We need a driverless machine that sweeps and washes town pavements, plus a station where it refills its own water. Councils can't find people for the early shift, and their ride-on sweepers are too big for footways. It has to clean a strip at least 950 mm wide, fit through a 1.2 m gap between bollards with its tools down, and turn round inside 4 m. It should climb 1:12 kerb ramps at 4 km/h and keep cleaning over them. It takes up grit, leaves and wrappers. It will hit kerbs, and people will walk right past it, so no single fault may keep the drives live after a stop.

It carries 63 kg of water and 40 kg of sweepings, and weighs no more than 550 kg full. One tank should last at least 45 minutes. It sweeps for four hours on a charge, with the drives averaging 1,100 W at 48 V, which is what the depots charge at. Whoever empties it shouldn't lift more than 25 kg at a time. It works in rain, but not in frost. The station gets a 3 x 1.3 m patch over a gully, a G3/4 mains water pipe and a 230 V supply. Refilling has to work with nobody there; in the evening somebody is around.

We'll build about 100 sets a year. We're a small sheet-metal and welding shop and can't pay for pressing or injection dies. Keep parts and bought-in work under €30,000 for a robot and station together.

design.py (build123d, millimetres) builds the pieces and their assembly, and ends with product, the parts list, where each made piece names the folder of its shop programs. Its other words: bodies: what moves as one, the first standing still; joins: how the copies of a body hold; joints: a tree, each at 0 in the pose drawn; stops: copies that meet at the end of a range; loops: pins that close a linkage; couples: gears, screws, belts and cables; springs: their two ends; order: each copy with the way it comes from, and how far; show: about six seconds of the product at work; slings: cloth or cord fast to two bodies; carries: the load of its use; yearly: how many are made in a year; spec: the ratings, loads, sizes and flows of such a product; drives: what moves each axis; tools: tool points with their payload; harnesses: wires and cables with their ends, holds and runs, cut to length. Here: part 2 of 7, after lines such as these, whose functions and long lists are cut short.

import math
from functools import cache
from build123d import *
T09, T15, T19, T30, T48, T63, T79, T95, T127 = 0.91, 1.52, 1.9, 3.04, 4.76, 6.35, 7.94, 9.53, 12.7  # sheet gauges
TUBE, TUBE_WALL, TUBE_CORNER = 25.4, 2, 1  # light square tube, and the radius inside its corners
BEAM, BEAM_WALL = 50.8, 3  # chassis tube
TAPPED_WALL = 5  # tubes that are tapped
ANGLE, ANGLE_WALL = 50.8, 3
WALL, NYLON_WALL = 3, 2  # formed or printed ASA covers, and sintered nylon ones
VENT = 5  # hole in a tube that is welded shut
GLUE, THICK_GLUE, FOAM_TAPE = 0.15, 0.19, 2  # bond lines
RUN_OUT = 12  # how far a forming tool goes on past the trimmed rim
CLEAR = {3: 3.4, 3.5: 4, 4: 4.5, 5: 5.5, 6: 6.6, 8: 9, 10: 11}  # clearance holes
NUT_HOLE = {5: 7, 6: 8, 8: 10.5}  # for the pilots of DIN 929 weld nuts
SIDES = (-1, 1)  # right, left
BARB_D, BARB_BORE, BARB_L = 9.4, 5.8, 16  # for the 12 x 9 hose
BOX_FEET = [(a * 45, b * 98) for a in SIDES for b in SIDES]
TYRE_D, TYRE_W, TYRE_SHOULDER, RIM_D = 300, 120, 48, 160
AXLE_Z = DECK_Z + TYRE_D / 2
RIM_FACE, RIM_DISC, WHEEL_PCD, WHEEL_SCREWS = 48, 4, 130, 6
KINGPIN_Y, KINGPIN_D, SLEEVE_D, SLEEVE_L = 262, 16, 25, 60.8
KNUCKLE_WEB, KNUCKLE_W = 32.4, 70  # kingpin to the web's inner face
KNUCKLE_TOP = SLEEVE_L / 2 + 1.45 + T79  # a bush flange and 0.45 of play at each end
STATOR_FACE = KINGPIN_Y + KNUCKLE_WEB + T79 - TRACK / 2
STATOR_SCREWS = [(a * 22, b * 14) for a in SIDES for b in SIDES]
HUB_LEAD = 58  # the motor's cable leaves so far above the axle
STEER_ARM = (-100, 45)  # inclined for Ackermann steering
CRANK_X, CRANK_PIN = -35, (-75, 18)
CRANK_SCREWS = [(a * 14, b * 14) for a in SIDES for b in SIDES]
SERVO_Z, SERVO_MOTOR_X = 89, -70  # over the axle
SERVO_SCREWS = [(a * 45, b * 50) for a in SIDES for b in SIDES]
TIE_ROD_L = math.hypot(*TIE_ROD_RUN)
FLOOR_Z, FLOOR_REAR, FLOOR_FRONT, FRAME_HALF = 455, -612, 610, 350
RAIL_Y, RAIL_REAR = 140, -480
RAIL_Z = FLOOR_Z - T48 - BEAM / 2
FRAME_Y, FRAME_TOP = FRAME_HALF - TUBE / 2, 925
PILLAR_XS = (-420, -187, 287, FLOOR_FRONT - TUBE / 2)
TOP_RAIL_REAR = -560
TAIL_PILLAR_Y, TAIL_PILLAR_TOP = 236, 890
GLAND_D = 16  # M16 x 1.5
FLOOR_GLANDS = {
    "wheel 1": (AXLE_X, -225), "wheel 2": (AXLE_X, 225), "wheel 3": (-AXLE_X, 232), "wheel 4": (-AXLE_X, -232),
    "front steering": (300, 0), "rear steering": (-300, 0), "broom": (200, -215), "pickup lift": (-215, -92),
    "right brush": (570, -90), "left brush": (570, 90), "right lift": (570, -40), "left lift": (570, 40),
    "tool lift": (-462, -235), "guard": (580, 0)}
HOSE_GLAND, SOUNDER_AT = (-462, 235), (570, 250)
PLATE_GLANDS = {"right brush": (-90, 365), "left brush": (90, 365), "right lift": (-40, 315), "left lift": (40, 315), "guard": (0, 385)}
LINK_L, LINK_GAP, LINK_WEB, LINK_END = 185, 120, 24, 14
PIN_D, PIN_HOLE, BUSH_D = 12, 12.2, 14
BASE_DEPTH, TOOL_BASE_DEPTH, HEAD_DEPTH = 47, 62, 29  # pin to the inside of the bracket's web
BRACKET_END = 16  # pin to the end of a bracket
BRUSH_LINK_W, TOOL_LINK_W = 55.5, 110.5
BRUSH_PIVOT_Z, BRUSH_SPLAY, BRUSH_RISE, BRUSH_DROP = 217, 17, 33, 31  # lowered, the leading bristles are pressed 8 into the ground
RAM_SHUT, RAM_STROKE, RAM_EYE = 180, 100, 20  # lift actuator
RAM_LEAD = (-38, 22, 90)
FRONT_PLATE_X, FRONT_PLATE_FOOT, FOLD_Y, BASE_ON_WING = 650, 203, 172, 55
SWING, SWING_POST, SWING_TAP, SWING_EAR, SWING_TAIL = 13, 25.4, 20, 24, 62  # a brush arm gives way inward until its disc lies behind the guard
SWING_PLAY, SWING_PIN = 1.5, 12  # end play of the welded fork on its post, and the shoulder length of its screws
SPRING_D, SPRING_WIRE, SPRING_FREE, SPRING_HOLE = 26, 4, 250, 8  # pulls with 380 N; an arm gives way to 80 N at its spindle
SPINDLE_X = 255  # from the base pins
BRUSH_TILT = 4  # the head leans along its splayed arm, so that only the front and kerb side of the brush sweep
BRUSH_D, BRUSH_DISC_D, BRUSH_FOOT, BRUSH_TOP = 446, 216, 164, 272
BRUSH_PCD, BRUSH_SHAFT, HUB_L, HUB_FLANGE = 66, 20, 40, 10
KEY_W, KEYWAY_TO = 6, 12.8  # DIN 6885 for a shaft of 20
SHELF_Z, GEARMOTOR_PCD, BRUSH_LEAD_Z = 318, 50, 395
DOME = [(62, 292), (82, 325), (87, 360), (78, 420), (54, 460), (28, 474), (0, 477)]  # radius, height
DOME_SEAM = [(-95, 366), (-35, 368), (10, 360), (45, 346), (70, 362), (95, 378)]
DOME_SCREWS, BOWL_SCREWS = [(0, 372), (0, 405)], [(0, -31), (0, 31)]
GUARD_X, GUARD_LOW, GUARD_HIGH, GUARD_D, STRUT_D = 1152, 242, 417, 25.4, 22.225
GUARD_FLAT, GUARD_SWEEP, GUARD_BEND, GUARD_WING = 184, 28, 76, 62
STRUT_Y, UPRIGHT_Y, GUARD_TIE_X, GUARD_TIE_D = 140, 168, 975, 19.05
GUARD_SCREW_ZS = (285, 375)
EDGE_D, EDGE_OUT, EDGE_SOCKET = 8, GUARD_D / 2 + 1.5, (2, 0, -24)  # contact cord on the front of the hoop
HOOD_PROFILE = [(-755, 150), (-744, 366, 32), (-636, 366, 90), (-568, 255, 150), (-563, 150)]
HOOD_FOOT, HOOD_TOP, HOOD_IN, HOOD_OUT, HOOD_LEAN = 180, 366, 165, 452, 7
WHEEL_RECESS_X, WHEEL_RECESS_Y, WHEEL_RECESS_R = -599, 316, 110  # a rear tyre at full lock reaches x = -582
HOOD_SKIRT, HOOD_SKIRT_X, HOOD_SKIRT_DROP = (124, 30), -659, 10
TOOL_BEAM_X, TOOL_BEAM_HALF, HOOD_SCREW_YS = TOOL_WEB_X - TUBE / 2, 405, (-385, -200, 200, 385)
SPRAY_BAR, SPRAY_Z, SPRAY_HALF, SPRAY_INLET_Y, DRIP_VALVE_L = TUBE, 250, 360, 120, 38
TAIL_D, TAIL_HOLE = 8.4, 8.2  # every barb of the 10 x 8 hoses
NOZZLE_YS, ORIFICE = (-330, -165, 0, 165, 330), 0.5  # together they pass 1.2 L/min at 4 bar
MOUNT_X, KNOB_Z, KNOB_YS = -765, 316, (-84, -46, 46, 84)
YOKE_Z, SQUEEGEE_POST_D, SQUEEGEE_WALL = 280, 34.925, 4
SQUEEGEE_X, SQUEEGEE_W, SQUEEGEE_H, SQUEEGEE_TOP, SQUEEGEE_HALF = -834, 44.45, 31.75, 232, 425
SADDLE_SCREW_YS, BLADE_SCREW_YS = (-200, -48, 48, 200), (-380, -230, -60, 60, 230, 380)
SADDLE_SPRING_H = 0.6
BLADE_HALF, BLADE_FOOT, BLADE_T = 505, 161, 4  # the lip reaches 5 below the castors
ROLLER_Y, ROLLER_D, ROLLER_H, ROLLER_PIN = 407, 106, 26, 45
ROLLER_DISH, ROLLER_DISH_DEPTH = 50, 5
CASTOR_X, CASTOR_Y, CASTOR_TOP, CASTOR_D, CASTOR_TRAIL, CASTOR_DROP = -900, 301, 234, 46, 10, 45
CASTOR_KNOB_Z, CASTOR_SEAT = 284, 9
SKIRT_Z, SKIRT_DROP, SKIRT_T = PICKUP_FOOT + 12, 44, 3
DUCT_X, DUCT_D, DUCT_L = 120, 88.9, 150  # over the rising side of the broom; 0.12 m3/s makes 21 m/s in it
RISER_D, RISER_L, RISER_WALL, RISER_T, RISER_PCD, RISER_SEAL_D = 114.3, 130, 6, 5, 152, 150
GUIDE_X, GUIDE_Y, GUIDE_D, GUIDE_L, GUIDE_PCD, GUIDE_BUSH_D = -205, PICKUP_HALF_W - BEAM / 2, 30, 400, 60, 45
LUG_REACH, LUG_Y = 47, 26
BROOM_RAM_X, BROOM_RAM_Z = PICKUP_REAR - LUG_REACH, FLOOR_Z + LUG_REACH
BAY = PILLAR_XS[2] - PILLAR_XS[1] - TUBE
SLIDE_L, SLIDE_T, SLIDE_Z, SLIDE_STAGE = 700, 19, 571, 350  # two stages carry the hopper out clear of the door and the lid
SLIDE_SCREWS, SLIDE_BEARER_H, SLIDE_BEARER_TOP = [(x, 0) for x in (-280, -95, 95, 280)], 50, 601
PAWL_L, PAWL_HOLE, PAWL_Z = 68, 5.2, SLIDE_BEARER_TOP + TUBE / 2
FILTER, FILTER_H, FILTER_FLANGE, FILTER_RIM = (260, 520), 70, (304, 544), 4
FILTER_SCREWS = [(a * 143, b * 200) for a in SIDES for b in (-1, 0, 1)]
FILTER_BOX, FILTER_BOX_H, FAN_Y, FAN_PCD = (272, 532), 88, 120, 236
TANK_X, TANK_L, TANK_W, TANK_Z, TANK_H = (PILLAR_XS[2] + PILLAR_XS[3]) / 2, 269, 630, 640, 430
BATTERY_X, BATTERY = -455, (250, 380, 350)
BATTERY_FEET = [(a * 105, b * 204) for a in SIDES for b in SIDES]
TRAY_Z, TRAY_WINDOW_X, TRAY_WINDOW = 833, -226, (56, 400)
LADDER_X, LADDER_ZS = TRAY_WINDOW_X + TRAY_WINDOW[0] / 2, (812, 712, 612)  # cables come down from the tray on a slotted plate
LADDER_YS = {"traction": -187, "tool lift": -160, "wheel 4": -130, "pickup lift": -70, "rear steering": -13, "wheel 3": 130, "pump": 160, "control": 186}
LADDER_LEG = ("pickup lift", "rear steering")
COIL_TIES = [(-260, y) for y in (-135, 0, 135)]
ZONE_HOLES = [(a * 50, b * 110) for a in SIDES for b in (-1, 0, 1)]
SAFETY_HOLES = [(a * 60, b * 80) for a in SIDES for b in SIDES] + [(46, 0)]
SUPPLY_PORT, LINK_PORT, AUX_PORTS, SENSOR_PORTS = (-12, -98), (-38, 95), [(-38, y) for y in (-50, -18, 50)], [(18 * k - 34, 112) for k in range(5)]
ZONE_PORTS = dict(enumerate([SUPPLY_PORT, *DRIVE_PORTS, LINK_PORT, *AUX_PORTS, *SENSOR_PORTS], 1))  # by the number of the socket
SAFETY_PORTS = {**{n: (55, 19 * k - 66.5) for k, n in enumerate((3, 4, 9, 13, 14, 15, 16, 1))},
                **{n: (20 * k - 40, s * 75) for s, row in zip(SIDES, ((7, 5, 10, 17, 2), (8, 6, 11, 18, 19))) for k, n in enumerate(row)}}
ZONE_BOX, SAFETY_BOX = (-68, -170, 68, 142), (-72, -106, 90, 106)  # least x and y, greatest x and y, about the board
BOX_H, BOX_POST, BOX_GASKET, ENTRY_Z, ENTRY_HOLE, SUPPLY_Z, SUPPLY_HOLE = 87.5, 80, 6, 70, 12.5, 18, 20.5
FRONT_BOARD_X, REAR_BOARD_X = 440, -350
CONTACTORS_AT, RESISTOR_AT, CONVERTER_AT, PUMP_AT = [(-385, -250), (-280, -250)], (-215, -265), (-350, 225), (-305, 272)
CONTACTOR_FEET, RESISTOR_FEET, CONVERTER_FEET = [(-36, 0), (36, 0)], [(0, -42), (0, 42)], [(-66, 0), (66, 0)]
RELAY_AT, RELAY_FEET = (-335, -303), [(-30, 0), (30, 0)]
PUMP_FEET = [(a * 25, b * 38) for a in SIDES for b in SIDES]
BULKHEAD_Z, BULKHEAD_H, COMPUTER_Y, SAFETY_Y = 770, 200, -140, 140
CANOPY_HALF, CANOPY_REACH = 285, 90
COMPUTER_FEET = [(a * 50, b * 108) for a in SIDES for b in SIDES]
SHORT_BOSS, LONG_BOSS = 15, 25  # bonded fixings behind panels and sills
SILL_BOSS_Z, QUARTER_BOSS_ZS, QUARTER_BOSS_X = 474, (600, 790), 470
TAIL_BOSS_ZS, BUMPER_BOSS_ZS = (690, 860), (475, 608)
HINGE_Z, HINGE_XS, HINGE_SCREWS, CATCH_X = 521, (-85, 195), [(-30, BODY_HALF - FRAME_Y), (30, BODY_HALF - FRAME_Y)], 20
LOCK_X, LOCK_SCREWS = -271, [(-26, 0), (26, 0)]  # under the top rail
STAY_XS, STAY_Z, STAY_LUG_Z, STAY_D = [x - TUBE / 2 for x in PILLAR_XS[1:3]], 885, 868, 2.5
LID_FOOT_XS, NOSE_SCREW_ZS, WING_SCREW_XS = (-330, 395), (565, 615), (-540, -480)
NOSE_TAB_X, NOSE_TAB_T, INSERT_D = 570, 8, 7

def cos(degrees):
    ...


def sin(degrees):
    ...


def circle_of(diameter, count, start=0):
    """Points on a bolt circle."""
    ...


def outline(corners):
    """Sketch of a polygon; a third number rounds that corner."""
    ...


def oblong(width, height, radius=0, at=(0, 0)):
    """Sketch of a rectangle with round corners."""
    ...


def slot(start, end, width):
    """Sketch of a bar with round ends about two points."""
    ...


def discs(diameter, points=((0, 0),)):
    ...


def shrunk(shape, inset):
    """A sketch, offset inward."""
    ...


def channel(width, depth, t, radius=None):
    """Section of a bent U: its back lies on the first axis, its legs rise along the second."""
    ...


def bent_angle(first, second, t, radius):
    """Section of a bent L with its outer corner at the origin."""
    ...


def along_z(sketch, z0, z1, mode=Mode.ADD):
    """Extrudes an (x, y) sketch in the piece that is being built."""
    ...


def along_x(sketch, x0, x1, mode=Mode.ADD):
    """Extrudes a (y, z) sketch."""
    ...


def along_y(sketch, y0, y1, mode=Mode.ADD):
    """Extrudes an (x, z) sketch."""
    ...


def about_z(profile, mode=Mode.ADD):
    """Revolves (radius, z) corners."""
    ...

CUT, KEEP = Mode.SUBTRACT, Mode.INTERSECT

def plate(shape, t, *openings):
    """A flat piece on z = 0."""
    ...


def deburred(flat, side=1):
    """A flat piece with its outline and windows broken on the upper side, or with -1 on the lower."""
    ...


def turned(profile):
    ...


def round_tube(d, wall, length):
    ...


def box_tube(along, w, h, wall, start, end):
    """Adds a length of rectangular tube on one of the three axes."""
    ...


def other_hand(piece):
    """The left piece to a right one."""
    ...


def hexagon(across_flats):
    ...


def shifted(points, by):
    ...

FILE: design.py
def make_backflow_preventer():
    """G3/4 at both ends; the one that stands out of the wall is the station's inlet."""
    with BuildPart() as valve:
        along_z(discs(26.4), -30, 115)
        along_z(hexagon(41), 0, 100)
        along_z(discs(16), -30, 115, CUT)
    return valve.part


def make_flow_meter():
    with BuildPart() as meter:
        along_z(discs(38), 0, 70)
        along_z(discs(26.4), 70, 85)
        along_z(oblong(30, 30, 3, (0, -22)), 20, 55)
        along_z(discs(26.4), 0, 16, CUT)
        along_z(discs(16), 0, 85, CUT)
    return meter.part


def make_fill_valve():
    with BuildPart() as valve:
        along_z(oblong(46, 46, 8), 0, 75)
        along_z(hexagon(22), 75, 82)
        along_z(discs(BARB_D), 82, 82 + BARB_L)
        along_y(discs(36, [(0, 40)]), -70, -23)
        along_z(discs(26.4), 0, 16, CUT)
        along_z(discs(BARB_BORE), 0, 82 + BARB_L, CUT)
    return valve.part


def footed_box(size, flange, feet, hole):
    """Case of a bought unit, on a 3 mm flange."""
    with BuildPart() as case:
        along_z(oblong(*flange, 4), 0, 3)
        along_z(oblong(*size[:2], 5), 3, size[2])
        along_z(discs(hole, feet), 0, 3, CUT)
    return case.part


def make_mains_inlet():
    """M12 power inlet; the plug goes on from outside, and pulling it isolates the station"""
    with BuildPart() as inlet:
        about_z([(0, -6), (6, -6), (6, -16), (GLAND_D / 2, -16), (GLAND_D / 2, 0), (11, 0), (11, 4), (8, 4), (8, 24), (0, 24)])
        along_z(discs(1.5, circle_of(6, 3)), -13, -6)
    return inlet.part


def make_station_controller():
    return footed_box((110, 170, 200), (110, 214), BOX_FEET, CLEAR[5])


# ======================================================================== chassis and upper frame

def make_chassis_rail():
    with BuildPart() as rail:
        box_tube(along_x, BEAM, BEAM, BEAM_WALL, RAIL_REAR, FRONT_PLATE_X - T63)
    return rail.part


def make_axle_post():
    with BuildPart() as post:
        box_tube(along_z, BEAM, BEAM, BEAM_WALL, BEAM / 2, RAIL_Z - BEAM / 2 - AXLE_Z)
        along_x(discs(VENT, [(0, 50)]), 0, BEAM, CUT)
    return post.part


def make_axle_beam():
    with BuildPart() as beam:
        box_tube(along_y, BEAM, BEAM, BEAM_WALL, -KINGPIN_Y - 19, KINGPIN_Y + 19)
        along_z(discs(SLEEVE_D, [(0, s * KINGPIN_Y) for s in SIDES]), -BEAM, BEAM, CUT)
    return beam.part


def make_kingpin_sleeve():
    with BuildPart() as sleeve:
        along_z(discs(SLEEVE_D - 0.1), -SLEEVE_L / 2, SLEEVE_L / 2)
        along_z(discs(KINGPIN_D + 2), -SLEEVE_L, SLEEVE_L, CUT)  # H7 for the bushes, reamed after welding
        chamfer(sleeve.edges().filter_by(GeomType.CIRCLE), 0.5)
    return sleeve.part


def make_servo_plate():
    """Forked, so that the servo slides in with its crank on."""
    half = RAIL_Y - BEAM / 2
    shape = outline([(20, -half), (20, half), (-20, half), (-92, 62, 8), (-92, -62, 8), (-20, -half)])
    return plate(shape, T48, slot((-120, 0), (CRANK_X, 0), 64.4), discs(NUT_HOLE[6], shifted(SERVO_SCREWS, (CRANK_X, 0))))


def guide_screw_places():
    return [p for s in SIDES for p in shifted(circle_of(GUIDE_PCD, 4, 45), (GUIDE_X, s * GUIDE_Y))]


def make_floor():
    shape = outline([(FLOOR_FRONT, -FRAME_HALF), (FLOOR_FRONT, FRAME_HALF), (FLOOR_REAR, FRAME_HALF, 90), (FLOOR_REAR, -FRAME_HALF, 90)])
    return plate(
        shape, T48,
        discs(GLAND_D, [*FLOOR_GLANDS.values(), HOSE_GLAND, SOUNDER_AT]),
        discs(RISER_D + 1.7, [(DUCT_X, 0)]),
        discs(5, shifted(circle_of(RISER_PCD, 3), (DUCT_X, 0)) + shifted(PUMP_FEET, PUMP_AT)),
        discs(GUIDE_BUSH_D + 0.6, [(GUIDE_X, s * GUIDE_Y) for s in SIDES]),
        discs(6, guide_screw_places()),
        oblong(100, 2 * LUG_Y, 6, (BROOM_RAM_X - 19, 0)),
        discs(NUT_HOLE[8], shifted(BATTERY_FEET, (BATTERY_X, 0))),
        discs(3, shifted(ZONE_HOLES, (FRONT_BOARD_X, 0))))


def brush_arm(side):
    """Frame of a brush lift, at its lower base pin: x along the arm."""
    return Pos(FRONT_PLATE_X, side * FOLD_Y, BRUSH_PIVOT_Z) * Rot(0, 0, side * BRUSH_SPLAY) * Pos(BASE_DEPTH + T30, side * BASE_ON_WING, 0)


def make_front_plate():
    """Closes the rails; its wings are folded back square to the two brush arms."""
    wing, fold = BASE_ON_WING + 42, FOLD_Y
    tip = (FRONT_PLATE_X - wing * sin(BRUSH_SPLAY), fold + wing * cos(BRUSH_SPLAY))
    half = [(FRONT_PLATE_X, fold, 8 + T63), tip, (tip[0] - T63 * cos(BRUSH_SPLAY), tip[1] - T63 * sin(BRUSH_SPLAY)),
            (FRONT_PLATE_X - T63, fold - T63 * sin(BRUSH_SPLAY / 2) / cos(BRUSH_SPLAY / 2), 8)]
    with BuildPart() as front:
        along_z(outline(half + [(x, -y, *r) for x, y, *r in half[::-1]]), FRONT_PLATE_FOOT, FLOOR_Z - T48)
        along_x(oblong(200, 50, 15, (0, 260)), 600, 700, CUT)
        along_x(discs(GLAND_D, PLATE_GLANDS.values()), 600, 700, CUT)
        along_x(discs(NUT_HOLE[8], [(s * STRUT_Y, z) for s in SIDES for z in GUARD_SCREW_ZS]), 600, 700, CUT)
    return front.part


def pillar(side_holes=(), end_holes=(), top=FRAME_TOP - TUBE):
    with BuildPart() as tube:
        box_tube(along_z, TUBE, TUBE, TUBE_WALL, FLOOR_Z, top)
        for along, heights in ((along_y, side_holes), (along_x, end_holes)):
            for z in heights:
                along(discs(CLEAR[5], [(0, z)]), -TUBE, TUBE, CUT)
    return tube.part


def make_rear_pillar():
    return pillar((SILL_BOSS_Z, *QUARTER_BOSS_ZS))


def make_door_pillar():
    return pillar((SILL_BOSS_Z, PAWL_Z), (STAY_Z,))


def make_front_pillar():
    return pillar(QUARTER_BOSS_ZS, NOSE_SCREW_ZS)


def make_tail_pillar():
    return pillar((), TAIL_BOSS_ZS + BUMPER_BOSS_ZS, TAIL_PILLAR_TOP)


def make_top_rail():
    with BuildPart() as rail:
        box_tube(along_x, TUBE, TUBE, TUBE_WALL, TOP_RAIL_REAR, FLOOR_FRONT)
        along_y(discs(CLEAR[5], [(x, 0) for x in (*WING_SCREW_XS, CATCH_X, QUARTER_BOSS_X)]), -TUBE, TUBE, CUT)
        along_z(discs(CLEAR[5], [(x, 0) for x in (*LID_FOOT_XS, TANK_X, NOSE_TAB_X)] + shifted(LOCK_SCREWS, (LOCK_X, 0))), -TUBE, TUBE, CUT)
    return rail.part


def make_tail_rail():
    with BuildPart() as rail:
        box_tube(along_y, TUBE, TUBE, TUBE_WALL, -TAIL_PILLAR_Y - TUBE, TAIL_PILLAR_Y + TUBE)
    return rail.part


def make_belt_rail():
    with BuildPart() as rail:
        box_tube(along_x, TUBE, TUBE, TAPPED_WALL, PILLAR_XS[1] + TUBE / 2, PILLAR_XS[2] - TUBE / 2)
        along_z(discs(5, [(x + dx, 0) for x in HINGE_XS for dx, _ in HINGE_SCREWS]), 0, TUBE, CUT)
    return rail.part


def make_runner():
    """Carries the tank."""
    with BuildPart() as runner:
        along_y(outline([(0, 0), (ANGLE, 0), (ANGLE, ANGLE_WALL), (ANGLE_WALL, ANGLE_WALL), (ANGLE_WALL, ANGLE), (0, ANGLE)]), -FRAME_HALF, FRAME_HALF)
    return runner.part


def make_slide_bearer():
    """Its notches let the pickup's guide bushes be drawn."""
    foot = SLIDE_BEARER_TOP - SLIDE_BEARER_H - SLIDE_Z
    shape = oblong(2 * (FRAME_HALF - TUBE), SLIDE_BEARER_H, at=(0, foot + SLIDE_BEARER_H / 2))
    return plate(shape, T63, discs(CLEAR[5], SLIDE_SCREWS), *[oblong(78, 58, 6, (s * GUIDE_Y, foot)) for s in SIDES])


def make_hopper_lid():
    return plate(oblong(BAY, 2 * (FRAME_HALF - TUBE)), T48, oblong(FILTER[0] + 3, FILTER[1] + 3, 4), discs(5, FILTER_SCREWS))


def make_filter_wall():
    """Two of them make the box over the filter."""
    length, width = FILTER_BOX
    with BuildPart() as wall:
        along_z(Pos(-length / 2, -width / 2) * bent_angle(length, width - T19, T19, T19), 0, FILTER_BOX_H)
    return wall.part


def make_electrics_tray():
    rear, front = PILLAR_XS[0] - TUBE / 2, PILLAR_XS[1] + 5
    return plate(
        oblong(front - rear, 2 * (FRAME_HALF - TUBE), at=((front + rear) / 2, 0)), T30,
        oblong(*TRAY_WINDOW, 8, (TRAY_WINDOW_X, 0)),
        *[slot((x - 7, y - 3), (x - 7, y + 3), 4) for x, y in COIL_TIES],
        discs(3, shifted(ZONE_HOLES, (REAR_BOARD_X, 0))),
        *[discs(NUT_HOLE[5], shifted(CONTACTOR_FEET, at)) for at in CONTACTORS_AT],
        discs(NUT_HOLE[5], shifted(RESISTOR_FEET, RESISTOR_AT) + shifted(CONVERTER_FEET, CONVERTER_AT) + shifted(RELAY_FEET, RELAY_AT)))


def make_cable_ladder():
    """Hangs under the tray's window, with a pair of slots for each cable tie."""
    top, half = TRAY_Z - T30, TRAY_WINDOW[1] / 2 + 2
    right, left = LADDER_YS[LADDER_LEG[0]] - 18, LADDER_YS[LADDER_LEG[1]] + 18
    shoulder, foot = LADDER_ZS[0] - 18, LADDER_ZS[-1] - 18
    shape = outline([(-half, top), (-half, shoulder, 6), (right, shoulder, 30), (right, foot, 10), (left, foot, 10), (left, shoulder, 30), (half, shoulder, 6), (half, top)])
    ties = [(y, z) for name, y in LADDER_YS.items() for z in (LADDER_ZS if name in LADDER_LEG else LADDER_ZS[:1])]
    return plate(shape, T19, *[slot((y + s * 6, z - 3), (y + s * 6, z + 3), 4) for y, z in ties for s in SIDES])


def make_bulkhead():
    """Stands between the front pillars; its x runs down."""
    return plate(
        oblong(BULKHEAD_H, 2 * (FRAME_HALF - TUBE)), T30,
        discs(NUT_HOLE[5], shifted(COMPUTER_FEET, (0, COMPUTER_Y))),
        discs(3, shifted(SAFETY_HOLES, (0, SAFETY_Y))))


def make_canopy():
    """Seam-welded to the bulkhead: covers the computer and the safety box from above and from both sides."""
    with BuildPart() as canopy:
        along_x(channel(2 * CANOPY_HALF, BULKHEAD_H - 10, T15), 0, CANOPY_REACH)
    return canopy.part


def cable_entry(box, port):
    """Where the cable of a socket passes the outside of the nearest wall, and its way out."""
    (x0, y0, x1, y1), (x, y) = box, port
    if port == SUPPLY_PORT:
        return (x, y0, SUPPLY_Z), (0, -1, 0)
    walls = [((x0, y, ENTRY_Z), (-1, 0, 0)), ((x1, y, ENTRY_Z), (1, 0, 0)), ((x, y0, ENTRY_Z), (0, -1, 0)), ((x, y1, ENTRY_Z), (0, 1, 0))]
    return min(walls, key=lambda wall: math.dist(wall[0][:2], port))


def box_wall(box, ports, far):
    """Two of these, seam-welded to each other and to the sheet under a board, shut it in."""
    x0, y0, x1, y1 = box
    corner = Pos(x1, y1) * Rot(0, 0, 180) if far else Pos(x0, y0)
    with BuildPart() as wall:
        along_z(corner * bent_angle(x1 - x0, y1 - y0 - T15, T15, T15), 0, BOX_H)
        for port in ports.values():
            at, out = cable_entry(box, port)
            with Locations(Plane(at, z_dir=out)):
                Cylinder((SUPPLY_HOLE if port == SUPPLY_PORT else ENTRY_HOLE) / 2, 4 * T15, mode=CUT)
    return wall.part


def make_zone_supply_wall():
    return box_wall(ZONE_BOX, ZONE_PORTS, False)


def make_zone_drive_wall():
    return box_wall(ZONE_BOX, ZONE_PORTS, True)


def make_upper_safety_wall():
    return box_wall(SAFETY_BOX, SAFETY_PORTS, False)


def make_lower_safety_wall():
    return box_wall(SAFETY_BOX, SAFETY_PORTS, True)


def box_plan(box, grow):
    x0, y0, x1, y1 = box
    return oblong(x1 - x0 + 2 * grow, y1 - y0 + 2 * grow, 5, ((x0 + x1) / 2, (y0 + y1) / 2))


def corner_holes(holes):
    return [(x, y) for x, y in holes if y]


def make_zone_lid():
    """It is screwed to four posts on the board, and squeezes its gasket by 30%."""
    return plate(box_plan(ZONE_BOX, 5), T19, discs(CLEAR[3], corner_holes(ZONE_HOLES)))


def make_safety_lid():
    return plate(box_plan(SAFETY_BOX, 5), T19, discs(CLEAR[3], corner_holes(SAFETY_HOLES)))


def make_zone_gasket():
    return plate(box_plan(ZONE_BOX, 5), BOX_GASKET, box_plan(ZONE_BOX, -7))


def make_safety_gasket():
    return plate(box_plan(SAFETY_BOX, 5), BOX_GASKET, box_plan(SAFETY_BOX, -7))


# ======================================================================== running gear

@cache
def make_right_knuckle():
    """Bent fork round the kingpin; its upper leg runs on as the steering arm"""
    back, half = -KNUCKLE_WEB - T79, KNUCKLE_W / 2
    with BuildSketch() as plan:
        add(outline([(-half, back), (half, back), (half, -12, 10), (16, 20, 12), (-16, 20, 12), (-half, -12, 10)]))
        add(slot((0, 0), STEER_ARM, 30))
    with BuildPart() as knuckle:
        along_x(Pos(back, 0) * Rot(0, 0, -90) * channel(2 * KNUCKLE_TOP, 120, T79, 10), -120, half)
        along_z(plan.sketch, -KNUCKLE_TOP, KNUCKLE_TOP, KEEP)
        along_z(outline([(-half, -12), (-half, 20), (half, 20), (half, 90), (-130, 90), (-130, -12)]), -KNUCKLE_TOP, 0, CUT)
        along_z(discs(KINGPIN_D), -KNUCKLE_TOP, KNUCKLE_TOP, CUT)  # H7, reamed in line
        along_z(discs(10, [STEER_ARM]), 0, KNUCKLE_TOP, CUT)
        along_y(discs(CLEAR[8], STATOR_SCREWS), back, -KNUCKLE_WEB, CUT)
    return knuckle.part


def make_left_knuckle():
    return other_hand(make_right_knuckle())


def make_steering_crank():
    x, y = CRANK_PIN
    shape = outline([(27, -27, 12), (27, 27, 12), (x - 15, y + 16, 14), (x - 15, -y - 16, 14)])
    return plate(shape, T79, discs(10, [(x, -y), (x, y)]), discs(CLEAR[6], CRANK_SCREWS), discs(14.2))


def make_tie_rod():
    return plate(slot((0, 0), (TIE_ROD_L, 0), 28), T79, discs(BUSH_D, [(0, 0), (TIE_ROD_L, 0)]))


def make_servo_case():
    """Worm gear servo; its flange lies on z = 0."""
    with BuildPart() as case:
        along_z(oblong(106, 116, 8), 0, 8)
        along_z(discs(100), 8, 72)
        along_z(discs(64), -20, 0)
        along_y(discs(58, [(SERVO_MOTOR_X, 42)]), -34, 34)  # worm housing
        along_y(discs(36, [(SERVO_MOTOR_X, 42)]), 34, 66)
        along_y(discs(58, [(SERVO_MOTOR_X, 42)]), 66, 150)  # brushless motor with its driver
        along_z(discs(14, [(SERVO_MOTOR_X, 0)]), 60, 82)
        along_z(discs(44), 72, 84)  # absolute angle sensor
        about_z([(0, -20), (15.05, -20), (15.05, 19.95), (38, 19.95), (38, 50.05), (0, 50.05)], CUT)
        along_z(discs(CLEAR[6], SERVO_SCREWS), 0, 8, CUT)
    return case.part


def make_servo_output():
    face = KNUCKLE_TOP - SERVO_Z
    with BuildPart() as output:
        about_z([(0, face - 4), (7, face - 4), (7, face), (28, face), (28, face + 14), (15, face + 14), (15, 20), (37, 20), (37, 50), (0, 50)])
        along_z(discs(6, CRANK_SCREWS), face, face + 14, CUT)
    return output.part


def make_hub_stator():
    """Fixed side of the geared hub motor; z points out of the wheel from the middle of the tyre."""
    with BuildPart() as stator:
        about_z([(0, STATOR_FACE), (72, STATOR_FACE), (72, -35), (20, -35), (20, -24), (66, -24), (66, 30), (12, 30), (12, 44), (0, 44)])
        along_z(discs(14, [(0, HUB_LEAD)]), STATOR_FACE - 8, STATOR_FACE)
        along_z(discs(8, STATOR_SCREWS), STATOR_FACE, -35, CUT)
    return stator.part


def make_hub_rotor():
    with BuildPart() as rotor:
        about_z([(20.05, -34), (75, -34), (75, RIM_FACE), (54, RIM_FACE), (52, 56, 3), (0, 57), (0, 45), (12.05, 45),
                 (12.05, 30.05), (67, 30.05), (67, -24.05), (20.05, -24.05)])
        along_z(discs(8, circle_of(WHEEL_PCD, WHEEL_SCREWS)), RIM_FACE - 15, RIM_FACE, CUT)
    return rotor.part


def make_rim():
    r, edge = RIM_D / 2, TYRE_W / 2 - 4
    with BuildSketch() as lobes:
        Circle(r - 9)
        with PolarLocations(WHEEL_PCD / 2 + 9, WHEEL_SCREWS):
            Circle(19.8, mode=CUT)  # the lobes centre the rim on the motor
    with BuildPart() as rim:
        about_z([(r - 3, -edge - 4), (r + 6, -edge - 4), (r + 6, -edge), (r, -edge), (r, edge), (r + 6, edge), (r + 6, edge + 4, 2),
                 (r - 3, edge + 4, 2), (r - 3, RIM_FACE + RIM_DISC), (40, RIM_FACE + RIM_DISC), (40, RIM_FACE), (r - 3, RIM_FACE)])
        along_z(lobes.sketch, RIM_FACE, RIM_FACE + RIM_DISC, CUT)
        along_z(discs(CLEAR[8], circle_of(WHEEL_PCD, WHEEL_SCREWS)), RIM_FACE, RIM_FACE + RIM_DISC, CUT)
    return rim.part


def make_tyre():
    r, outer, half = RIM_D / 2, TYRE_D / 2, TYRE_W / 2
    side = [(r, half - 16), (r, half - 4), (r + 7, half - 4), (r + 14, half), (outer, half, TYRE_SHOULDER)]
    return turned(side + [(a, -z, *c) for a, z, *c in side[::-1]] + [(outer - 35, 16 - half), (outer - 14, -20), (outer - 14, 20), (outer - 35, half - 16)])


# ======================================================================== parallel lifts

def bracket_width(link_width):
    """Over the legs of a bracket: the link, two bush flanges, and 1 of play."""
    return link_width + 3 + 2 * T30


def lift_link(width):
    with BuildPart() as link:
        along_x(Pos(0, -LINK_WEB) * channel(width, LINK_WEB + LINK_END, T30), -LINK_END, LINK_L + LINK_END)
        side = [(-LINK_END, -LINK_WEB), (LINK_L + LINK_END, -LINK_WEB), (LINK_L + LINK_END, LINK_END, 13), (-LINK_END, LINK_END, 13)]
        along_y(outline(side), -width, width, KEEP)
        along_y(outline([(22, 16), (42, -1, 12), (LINK_L - 42, -1, 12), (LINK_L - 22, 16)]), -width, width, CUT)
        along_y(discs(BUSH_D, [(0, 0), (LINK_L, 0)]), -width, width, CUT)  # H7, reamed in line
        along_z(oblong(LINK_L - 50, width - 32, 10, (LINK_L / 2, 0)), -LINK_WEB, 0, CUT)
    return link.part


def make_brush_link():
    return lift_link(BRUSH_LINK_W)


def make_tool_link():
    return lift_link(TOOL_LINK_W)


def lift_bracket(link_width, depth, hole=0, places=(), lean=0):
    """Channel for the two pins at one end of a lift, open toward +x; with the pins plumb, its web leans by so many degrees."""
    width, end, top = bracket_width(link_width), BRACKET_END, (LINK_GAP * sin(lean), LINK_GAP * cos(lean))
    with BuildPart() as bracket:
        along_z(Pos(-depth - T30, 0) * Rot(0, 0, -90) * channel(width, depth + T30 + end + top[0], T30), -end, LINK_GAP + end)
        along_y(outline([(-depth - T30, -end), (end, -end, 15), (end + top[0], LINK_GAP + end, 15), (-depth - T30, LINK_GAP + end)]), -width, width, KEEP)
        along_y(oblong(depth - 10, LINK_GAP - 44, 8, (9 - depth / 2, LINK_GAP / 2)), -width, width, CUT)
        along_y(discs(PIN_HOLE, [(0, 0), top]), -width, width, CUT)
        if hole:
            along_x(discs(hole, places), -depth - T30, -depth, CUT)
    return bracket.part


def make_brush_base():
    return lift_bracket(BRUSH_LINK_W, BASE_DEPTH)


SWING_Y = bracket_width(BRUSH_LINK_W) / 2 + SWING_POST / 2 * (cos(SWING) + sin(SWING))  # swung right in, the base meets the corner of its post
SWING_POST_L = LINK_GAP + 2 * (BRACKET_END - 1) - SWING_PLAY  # between two bush flanges
SWING_POST_Z = SWING_PLAY / 2 - 0.1  # the arm hangs on the upper flange, so the play lies under the post


def swing_pivot(side):
    """Middle of the post that a brush arm swings about: x along the arm."""
    return brush_arm(side) * Pos(SWING_POST / 2 - BASE_DEPTH - T30, -side * SWING_Y, LINK_GAP / 2)


SPRING_EYE = (swing_pivot(1) * Pos(-SWING_TAIL, 0, -LINK_GAP / 2 - BRACKET_END - T79 / 2)).position


def make_swing_post():
    """Welded to the front plate; a shoulder screw in each end is the pivot"""
    with BuildPart() as post:
        along_z(oblong(SWING_POST, SWING_POST), -SWING_POST_L / 2, SWING_POST_L / 2)
        along_z(discs(10), SWING_POST_L / 2 - SWING_TAP, SWING_POST_L / 2, CUT)
        along_z(discs(8.5), SWING_POST_L / 2 - SWING_TAP - 4, SWING_POST_L / 2, CUT)
        mirror(about=Plane.XY, mode=KEEP)
    return post.part


def swing_ear(*tail):
    """Welded over an end of the brush base; its y runs from the pivot across the base"""
    half, reach = SWING_EAR / 2, SWING_Y + bracket_width(BRUSH_LINK_W) / 2
    return outline([(half, -half, half - 0.5), (half, reach, 3), (-half, reach, 3), *(tail or [(-half, -half, half - 0.5)])])


def make_swing_ear():
    return plate(swing_ear(), T79, discs(BUSH_D))


def make_swing_lever():
    """Its tail reaches under the front plate to the spring"""
    half = SWING_EAR / 2
    shape = swing_ear((-half, half, 6), (-SWING_TAIL - half, half, half - 0.5), (-SWING_TAIL - half, -half, half - 0.5))
    return plate(shape, T79, discs(BUSH_D), discs(SPRING_HOLE, [(-SWING_TAIL, 0)]))

def make_swing_spring():
    """Hooked between the two levers, it holds both bases against the front plate."""
    loop, wire = (SPRING_D - SPRING_WIRE) / 2, SPRING_WIRE / 2
    middle = SPRING_EYE.Y - SPRING_HOLE / 2 - math.sqrt((loop - wire) ** 2 - (T79 / 2) ** 2)
    with BuildPart() as spring:
        along_z(discs(SPRING_D), 5 - middle, middle - 5)
        along_z(discs(SPRING_D - 2 * SPRING_WIRE), -middle, middle, CUT)
        for s in SIDES:
            with Locations(Pos(0, 0, s * middle) * Rot(90, 0, 0)):
                Torus(loop, wire)
    return spring.part


HEAD_PIN_Z = BRUSH_PIVOT_Z + LINK_L * sin(BRUSH_RISE)
HEAD_FACE = LINK_L * cos(BRUSH_RISE) + HEAD_DEPTH + T30 - SPINDLE_X  # front of the head's web, from the spindle


def make_brush_head():
    return lift_bracket(BRUSH_LINK_W, HEAD_DEPTH, 4.8, shifted(DOME_SCREWS, (0, -HEAD_PIN_Z)), BRUSH_TILT)


def make_tool_base():
    return lift_bracket(TOOL_LINK_W, TOOL_BASE_DEPTH)


def make_tool_head():
    return lift_bracket(TOOL_LINK_W, HEAD_DEPTH)


def eye_spacer(fork):
    """Centres the actuator's eye on its pin"""
    with BuildPart() as spacer:
        along_z(discs(18), 0, (fork - RAM_EYE) / 2 - 0.5)
        along_z(discs(PIN_HOLE), 0, fork, CUT)
        chamfer(spacer.edges().filter_by(GeomType.CIRCLE), 0.5)
    return spacer.part


def make_short_spacer():
    return eye_spacer(BRUSH_LINK_W - 2 * T30)


def make_long_spacer():
    return eye_spacer(TOOL_LINK_W - 2 * T30)


def make_lug_spacer():
    return eye_spacer(2 * LUG_Y)


def make_actuator_case():
    """Screw actuator: the rear pin lies along y at the origin, the rod points to +z."""
    off, wide, high = RAM_LEAD
    with BuildPart() as case:
        along_z(slot((off, 0), (0, 0), 2 * wide), 14, 44)
        along_y(slot((0, 0), (0, 10), 22), -RAM_EYE / 2, RAM_EYE / 2)
        along_z(discs(28), 44, RAM_SHUT - 20)
        along_z(discs(34, [(off, 0)]), 44, 102)
        along_y(discs(12, [(off, high)]), -wide, wide)  # a cable entry at each side
        about_z([(0, 40), (11.05, 40), (11.05, 52 + RAM_STROKE), (8.05, 52 + RAM_STROKE), (8.05, RAM_SHUT), (0, RAM_SHUT)], CUT)
        along_y(discs(PIN_HOLE), -RAM_EYE, RAM_EYE, CUT)
    return case.part


def actuator_rod(play=0):
    """The pickup hangs in a slotted eye. The rods of the three arms only rest on their nuts, and slide out freely as the ground lifts a head."""
    def eye(d):
        return slot((0, RAM_SHUT), (0, RAM_SHUT + play), d) if play else discs(d, [(0, RAM_SHUT)])

    with BuildPart() as rod:
        about_z([(0, 40), (11, 40), (11, 52), (8, 52), (8, RAM_SHUT - 5), (0, RAM_SHUT - 5)])
        along_y(eye(22), -RAM_EYE / 2, RAM_EYE / 2)
        along_y(eye(PIN_HOLE), -RAM_EYE, RAM_EYE, CUT)
    return rod.part


# ======================================================================== side brushes, about their spindle

def make_motor_shelf():
    shape = outline([(HEAD_FACE, -26), (-25, -38, 20), (38, -38, 30), (38, 38, 30), (-25, 38, 20), (HEAD_FACE, 26)])
    return plate(shape, T48, discs(32.4), discs(CLEAR[5], circle_of(GEARMOTOR_PCD, 4, 45)), discs(4, BOWL_SCREWS))


def make_brush_motor():
    with BuildPart() as motor:
        about_z([(0, -4), (16, -4), (16, 0), (32, 0), (32, 46), (30, 46), (30, 116, 4), (0, 116)])
        along_y(discs(13, [(0, BRUSH_LEAD_Z - SHELF_Z)]), 0, 38)
        about_z([(0, -4), (10.05, -4), (10.05, 14.95), (18, 14.95), (18, 30.05), (0, 30.05)], CUT)
        along_z(discs(5, circle_of(GEARMOTOR_PCD, 4, 45)), 0, 12, CUT)
    return motor.part


def make_brush_key():
    """DIN 6885 A 6 x 6 x 28, as it lies in the shaft."""
    with BuildPart() as key:
        along_x(slot((0, BRUSH_TOP + 10), (0, BRUSH_TOP + 32), KEY_W), 6.5, 12.5)
    return key.part


def make_brush_shaft():
    r, end = BRUSH_SHAFT / 2 - 0.01, BRUSH_TOP + 0.5
    with BuildPart() as shaft:
        about_z([(0, end + 22), (4, end + 22), (4, end), (r, end), (r, BRUSH_TOP + HUB_L), (13, BRUSH_TOP + HUB_L), (13, SHELF_Z - 4.5), (10, SHELF_Z - 4.5),
                 (10, SHELF_Z + 15), (17, SHELF_Z + 15), (17, SHELF_Z + 30), (0, SHELF_Z + 30)])
        add(make_brush_key(), mode=CUT)
    return shaft.part


def make_brush_hub():
    r = BRUSH_SHAFT / 2
    with BuildPart() as hub:
        about_z([(r + 0.5, 0), (41.5, 0), (42, 0.5), (42, HUB_FLANGE - 0.5), (41.5, HUB_FLANGE), (19, HUB_FLANGE, 1), (19, HUB_L - 0.5), (18.5, HUB_L),
                 (r + 0.5, HUB_L), (r, HUB_L - 0.5), (r, 0.5)])
        along_z(oblong(KEYWAY_TO, KEY_W, at=(KEYWAY_TO / 2, 0)), 0, HUB_L, CUT)  # DIN 6885 keyway
        along_z(discs(8, circle_of(BRUSH_PCD, 3, 60)), 0, HUB_FLANGE, CUT)
    return hub.part


def make_hub_washer():
    return plate(discs(30), T30, discs(8.5))


def make_brush_disc():
    r = BRUSH_DISC_D / 2
    with BuildPart() as disc:
        about_z([(20, -18), (r, -18), (r, -12), (r - 16, 10, 4), (r - 28, 10), (r - 34, 0), (20, 0)])
        along_z(discs(CLEAR[8], circle_of(BRUSH_PCD, 3, 60)), -18, 0, CUT)
    return disc.part


def make_brush_bristles():
    r, foot = BRUSH_DISC_D / 2, BRUSH_FOOT - BRUSH_TOP
    return turned([(r - 30, -18), (r, -18), (r, -12), (BRUSH_D / 2, foot + 1), (BRUSH_D / 2, foot), (BRUSH_D / 2 - 50, foot)])


def motor_cover(upper):
    """The egg over a brush motor, above or below its seam."""
    def egg(inset):
        with BuildPart() as body:
            with BuildSketch(Plane.XZ):
                with BuildLine():
                    Spline(*DOME)
                    Polyline(DOME[-1], (0, DOME[0][1]), DOME[0])
                make_face()
            revolve(axis=Axis.Z)
            scale(by=1 - inset / max(DOME)[0], about=(0, 0, (DOME[0][1] + DOME[-1][1]) / 2))
            split(bisect_by=Plane.YZ.offset(HEAD_FACE + inset))
        return body.part

    with BuildSketch() as keep:
        with BuildLine():
            seam = Spline(*shifted(DOME_SEAM, (0, 0.4 if upper else -0.4)))
            Polyline(seam @ 1, (DOME_SEAM[-1][0], 500 if upper else 280), (DOME_SEAM[0][0], 500 if upper else 280), seam @ 0)
        make_face()
    with BuildPart() as cover:
        add(egg(0))
        add(egg(NYLON_WALL), mode=CUT)
        along_y(keep.sketch, -100, 100, KEEP)
    return cover.part


@cache
def make_right_dome():
    with BuildPart() as dome:
        add(motor_cover(True))
        along_x(discs(11, DOME_SCREWS), HEAD_FACE, HEAD_FACE + 12)
        along_x(discs(3.3, DOME_SCREWS), HEAD_FACE, HEAD_FACE + 12, CUT)
        along_y(slot((0, 340), (0, BRUSH_LEAD_Z + 4), 26), 40, 100, CUT)  # cable way on the inboard side
    return dome.part


def make_left_dome():
    return other_hand(make_right_dome())


def make_string_guard():
    floor = DOME[0][1]
    with BuildPart() as bowl:
        add(motor_cover(False))
        along_z(discs(11, BOWL_SCREWS), floor, SHELF_Z - T48)
        along_z(discs(CLEAR[4], BOWL_SCREWS), floor, SHELF_Z, CUT)
        along_z(discs(44), floor, floor + 5, CUT)
        along_z(oblong(20, 60, at=(HEAD_FACE, 0)), SHELF_Z - T48 - 1, 400, CUT)
    return bowl.part


# ======================================================================== front guard

def along_hoop(section, out=0, mode=Mode.ADD):
    """Sweeps a section along one half of the hoop, or so far in front of it: out along the top, round the swept end, and back along the bottom."""
    high, bend = GUARD_HIGH - GUARD_LOW, GUARD_BEND + out
    way = Vector(-sin(GUARD_SWEEP), cos(GUARD_SWEEP), 0)
    knee = Vector(bend * (cos(GUARD_SWEEP) - 1), GUARD_FLAT + bend * sin(GUARD_SWEEP), 0)
    end, top, bottom = knee + way * GUARD_WING, Vector(out, 0, high / 2), Vector(out, 0, -high / 2)
    with BuildLine(mode=Mode.PRIVATE) as path:
        for start in (top, bottom):
            Line(start, start + (0, GUARD_FLAT, 0))
            TangentArc(start + (0, GUARD_FLAT, 0), start + knee, tangent=(0, 1, 0))
            Line(start + knee, start + end)
        ThreePointArc(top + end, end + (out, 0, 0) + way * (high / 2), bottom + end)
    sweep(Plane(top, z_dir=(0, 1, 0)) * section, path=path.wire(), mode=mode)


def make_guard_loop():
    with BuildSketch() as section:
        Circle(GUARD_D / 2)
        Circle(GUARD_D / 2 - TUBE_WALL, mode=CUT)
    with BuildPart() as loop:
        along_hoop(section.sketch)
    return loop.part


def make_contact_edge():
    """A pressure-sensitive cord all round the front of the hoop, with its socket under the top tube"""
    x, _, z = EDGE_SOCKET
    top = (GUARD_HIGH - GUARD_LOW) / 2
    with BuildPart() as edge:
        along_hoop(discs(EDGE_D), EDGE_OUT)
        along_y(outline([(x, top + z - 8), (EDGE_OUT + 2, top + z - 8, 3), (EDGE_OUT + 2, top), (x, top)]), 0, 7)
        along_hoop(discs(GUARD_D + GLUE), mode=CUT)
        mirror(about=Plane.XZ)
    return edge.part


def coped_tube(d, length, mate, ends):
    """A round tube along x, notched where it meets a crossing tube at x = 0 or x = length."""
    short = math.sqrt((mate / 2) ** 2 - (d / 2 - TUBE_WALL) ** 2)
    with BuildPart() as tube:
        along_x(discs(d), short * (0 in ends), length - short * (length in ends))
        along_x(discs(d - 2 * TUBE_WALL), 0, length, CUT)
        along_z(discs(mate, [(x, 0) for x in ends]), -d, d, CUT)
    return tube.part


STRUT_L = GUARD_X - FRONT_PLATE_X - T63


def make_guard_strut():
    return coped_tube(STRUT_D, STRUT_L, GUARD_D, (STRUT_L,))


def make_guard_upright():
    return coped_tube(STRUT_D, GUARD_HIGH - GUARD_LOW, GUARD_D, (0, GUARD_HIGH - GUARD_LOW))


def make_guard_tie():
    return coped_tube(GUARD_TIE_D, 2 * STRUT_Y, STRUT_D, (0, 2 * STRUT_Y))


def make_guard_foot():
    shape = oblong(GUARD_HIGH - GUARD_LOW + 44, 44, 8, ((GUARD_HIGH + GUARD_LOW) / 2, 0))
    return plate(shape, T63, discs(CLEAR[8], [(z, 0) for z in GUARD_SCREW_ZS]), discs(7, [(GUARD_LOW, 0), (GUARD_HIGH, 0)]))


# ======================================================================== rear tool

TOOL_BEAM_Z = HOOD_TOP - WALL - SHORT_BOSS - TUBE / 2


def make_tool_beam():
    with BuildPart() as beam:
        box_tube(along_y, TUBE, TUBE, TUBE_WALL, -TOOL_BEAM_HALF, TOOL_BEAM_HALF)
        along_z(discs(CLEAR[5], [(0, y) for y in HOOD_SCREW_YS]), -TUBE, TUBE, CUT)
    return beam.part


def make_spray_bar():
    with BuildPart() as bar:
        box_tube(along_y, SPRAY_BAR, SPRAY_BAR, TAPPED_WALL, -SPRAY_HALF, SPRAY_HALF)
        along_z(discs(6, [(0, y) for y in NOZZLE_YS]), -SPRAY_BAR, 0, CUT)
        along_x(discs(10, [(SPRAY_INLET_Y, 0)]), 0, SPRAY_BAR, CUT)
    return bar.part


def make_spray_bar_cap():
    return plate(oblong(SPRAY_BAR, SPRAY_BAR, TAPPED_WALL + TUBE_CORNER), T30)


def make_spray_nozzle():
    with BuildPart() as nozzle:
        along_z(discs(6), -5, 0)
        along_z(hexagon(11), 0, 14)
        along_z(discs(2), -5, 10, CUT)
        along_z(discs(ORIFICE), 10, 14, CUT)
        along_z(oblong(14, 1.5), 11, 14, CUT)
    return nozzle.part


def make_hose_tail():
    return turned([(2.8, -3), (4, -3), (4, 0), (7, 0), (7, 8), (TAIL_D / 2, 8), (TAIL_D / 2, 22), (2.8, 22)])


def make_drip_valve():
    """Only the pump's pressure opens it; the full tank stands on it with 0.08 bar"""
    with BuildPart() as valve:
        along_z(discs(10), -6, 0)
        along_z(hexagon(17), 0, DRIP_VALVE_L - 14)
        along_z(discs(TAIL_D), DRIP_VALVE_L - 14, DRIP_VALVE_L)
        along_z(discs(5.6), -6, DRIP_VALVE_L, CUT)
    return valve.part


def make_squeegee_mount():
    """Each leg is welded to the tool beam and, 85 lower, to the spray bar"""
    with BuildPart() as mount:
        along_z(Pos(MOUNT_X, 0) * Rot(0, 0, -90) * channel(216, TOOL_BEAM_X - TUBE / 2 - MOUNT_X, T30, 4), 212, 344)
        along_x(discs(NUT_HOLE[6], [(y, KNOB_Z) for y in KNOB_YS]), MOUNT_X, MOUNT_X + T30, CUT)
        along_x(discs(13, [(s * 55, 245) for s in SIDES]), MOUNT_X, MOUNT_X + T30, CUT)
    return mount.part


def make_squeegee_yoke():
    # One bent plate, its tongue broad enough for a hand's full force at the end of the rail
    reach = MOUNT_X - SQUEEGEE_X + 26
    with BuildPart() as yoke:
        along_y(bent_angle(reach, 52, T79, 10), -100, 100)
        along_z(outline([(0, -100), (37, -100, 6), (42, -46, 12), (reach, -27, 18), (reach, 27, 18), (42, 46, 12), (37, 100, 6), (0, 100)]), 0, 60, KEEP)
        along_x(discs(CLEAR[6], [(y, KNOB_Z - YOKE_Z) for y in KNOB_YS]), 0, T79, CUT)
        along_z(discs(12, [(MOUNT_X - SQUEEGEE_X, 0)]), 0, T79, CUT)
    return yoke.part


def make_squeegee_post():
    return round_tube(SQUEEGEE_POST_D, BEAM_WALL, YOKE_Z - SQUEEGEE_TOP - T48)


def make_squeegee_saddle():
    """Its slots are open to the rear: a pull of about 200 N at either end slides the rail out from under it"""
    return deburred(plate(oblong(SQUEEGEE_W, 500, 6), T48, discs(CLEAR[6]), *[slot((-SQUEEGEE_W, y), (0, y), CLEAR[6]) for y in SADDLE_SCREW_YS]))


def make_saddle_spring():
    """DIN 2093 B 12.5. Its screw is turned until it is nearly flat, when it clamps with 300 N. Drawn flat"""
    return plate(discs(12.5), SADDLE_SPRING_H, discs(6.2))


def make_saddle_bar():
    """Stiffens one arm of the saddle and weights the blade; a saddle screw sits in its slot."""
    return plate(oblong(34, 160, 3, (5, 170)), T63, slot((-SQUEEGEE_W, SADDLE_SCREW_YS[-1]), (0, SADDLE_SCREW_YS[-1]), 14), discs(CLEAR[6], [(5, 115)]))


RAIL_FIXINGS = ((6, CLEAR[6], SADDLE_SCREW_YS), (8, CLEAR[8], (-CASTOR_Y, CASTOR_Y)), (10, PIN_HOLE, (-ROLLER_Y, ROLLER_Y)))  # thread, hole, places


def make_squeegee_rail():
    with BuildPart() as rail:
        box_tube(along_y, SQUEEGEE_W, SQUEEGEE_H, SQUEEGEE_WALL, -SQUEEGEE_HALF, SQUEEGEE_HALF)
        for _, hole, places in RAIL_FIXINGS:
            along_z(discs(hole, [(0, y) for y in places]), 0, SQUEEGEE_H, CUT)
        along_x(discs(CLEAR[5], [(y, 0) for y in BLADE_SCREW_YS]), 0, SQUEEGEE_W, CUT)
    return rail.part


def make_top_nut_bar():
    """Lies in the rail and gives saddle, castors and rollers their threads"""
    return plate(oblong(22, 2 * SQUEEGEE_HALF - 4, 2), T95, *[discs(d, [(0, y) for y in places]) for d, _, places in RAIL_FIXINGS])


def make_blade_nut_bar():
    """Lies in the rail behind the blade"""
    return plate(oblong(2 * SQUEEGEE_HALF - 4, 18, 2), T48, discs(5, [(y, 0) for y in BLADE_SCREW_YS]))


def make_squeegee_blade():
    foot = BLADE_FOOT - SQUEEGEE_TOP + SQUEEGEE_H / 2
    shape = outline([(-BLADE_HALF, foot), (BLADE_HALF, foot), (BLADE_HALF, 26, 3), (SQUEEGEE_HALF, 14), (-SQUEEGEE_HALF, 14), (-BLADE_HALF, 26, 3)])
    return plate(shape, BLADE_T, discs(CLEAR[5], [(y, 0) for y in BLADE_SCREW_YS]))


def clamp_strip(length, places):
    return plate(oblong(length, 20, 3), T19, discs(CLEAR[5], [(p, 0) for p in places]))


def make_blade_strip():
    return clamp_strip(2 * SQUEEGEE_HALF, BLADE_SCREW_YS)


def make_guide_roller():
    r, bore, hub, dish = ROLLER_D / 2, PIN_HOLE / 2, ROLLER_PIN - SQUEEGEE_WALL - 0.8, ROLLER_DISH / 2
    top = hub + ROLLER_DISH_DEPTH
    return turned([(bore + 0.5, 0), (14.5, 0), (15, 0.5), (15, top - ROLLER_H, 1), (r, top - ROLLER_H, 4), (r, top, 4), (dish, top), (dish, hub, 0.4),
                   (bore + 0.5, hub), (bore, hub - 0.5), (bore, 0.5)])


def make_castor_bracket():
    """Hooks behind the rail and is clamped to it by a knob."""
    front, back = SQUEEGEE_X + SQUEEGEE_W / 2, SQUEEGEE_X - SQUEEGEE_W / 2 - 0.3
    with BuildPart() as bracket:
        along_y(outline([(front, SQUEEGEE_TOP), (front, CASTOR_KNOB_Z, 6), (-870, CASTOR_KNOB_Z, 40), (CASTOR_X - 22, 272, 22), (CASTOR_X - 22, CASTOR_TOP),
                         (back - 8, CASTOR_TOP, 3), (back - 8, 214, 3), (back, 214), (back, SQUEEGEE_TOP)]), -18, 18)
        along_z(slot((CASTOR_X - 4, 0), (front, 0), 34), 200, 300, KEEP)
        along_z(oblong(34, 20, 6, (-884, 0)), 262, 300, CUT)
        along_z(discs(CLEAR[8], [(SQUEEGEE_X, 0)]), 200, 300, CUT)
        along_z(discs(8.4, [(CASTOR_X, 0)]), CASTOR_TOP, 300, CUT)
        along_z(Pos(CASTOR_X, 0) * hexagon(13.5), CASTOR_TOP + CASTOR_SEAT, 300, CUT)  # traps the nut
    return bracket.part


def star_knob(d, stud, across):
    """DIN 6336."""
    with BuildPart() as knob:
        about_z([(0, -stud), (d / 2, -stud), (d / 2, 0), (0.22 * across, 0), (0.22 * across, 10), (across / 2, 10), (across / 2, 21, 3), (0, 21)])
        along_z(discs(0.28 * across, circle_of(1.1 * across, 7)), 10, 21, CUT)
    return knob.part


def make_castor_stem():
    return turned([(0, 20), (4, 20), (4, 0), (17, 0), (17, -7), (5, -7), (5, -13.1), (8, -13.1), (8, -16), (0, -16)])


def make_castor_fork():
    with BuildPart() as fork:
        along_z(discs(36), -13.05, -7.05)
        side = outline([(10, -10), (-10, -10), (-CASTOR_TRAIL - 10, -CASTOR_DROP - 8, 6), (8 - CASTOR_TRAIL, -CASTOR_DROP - 8, 6)])
        along_y(side, -13, -10.2)
        along_y(side, 10.2, 13)
        along_y(discs(6, [(-CASTOR_TRAIL, -CASTOR_DROP)]), -14, 14)
        along_z(discs(10.1), -14, 0, CUT)
    return fork.part


def make_castor_wheel():
    return turned([(3.05, -10), (CASTOR_D / 2, -10, 5), (CASTOR_D / 2, 10, 5), (3.05, 10)])


def hood_end():
    """Outer face of the hood's right end; its z points inward, its y down."""
    return Plane((0, -HOOD_OUT, HOOD_FOOT), x_dir=(1, 0, 0), z_dir=(0, cos(HOOD_LEAN), -sin(HOOD_LEAN)))


def hood_body(inset=0):
    """Right half of the hood, with the recess that the rear tyre steers into."""
    with BuildPart() as body:
        along_y(shrunk(outline(HOOD_PROFILE), inset), -HOOD_OUT - 20, 2 * RUN_OUT - HOOD_IN)
        split(bisect_by=hood_end().offset(inset))
        split(bisect_by=Plane.XY.offset(HOOD_FOOT - RUN_OUT))
        split(bisect_by=Plane((0, RUN_OUT - HOOD_IN, HOOD_TOP), z_dir=(0, -cos(3), -sin(3))))
        fillet(body.faces().sort_by(Axis.Y)[0].edges().sort_by(Axis.Z)[1:], 30 - inset)
        with Locations(Pos(WHEEL_RECESS_X + WHEEL_RECESS_R, -WHEEL_RECESS_Y, AXLE_Z) * Rot(0, -3, 0)):
            Cylinder(WHEEL_RECESS_R + inset, 400, mode=CUT)
    return body.part


@cache
def make_right_hood():
    with BuildPart() as hood:
        add(hood_body())
        along_x(outline([(-500, HOOD_FOOT), (-HOOD_IN, HOOD_FOOT), (-HOOD_IN, 400), (-500, 400)]), -800, -500, KEEP)
        add(hood_body(WALL), mode=CUT)
    return hood.part


def make_left_hood():
    return other_hand(make_right_hood())


def make_hood_skirt():
    """Hangs under each end of the hood and keeps the spray in."""
    return plate(oblong(*HOOD_SKIRT, 3, (0, HOOD_SKIRT_DROP - HOOD_SKIRT[1] / 2)), SKIRT_T)
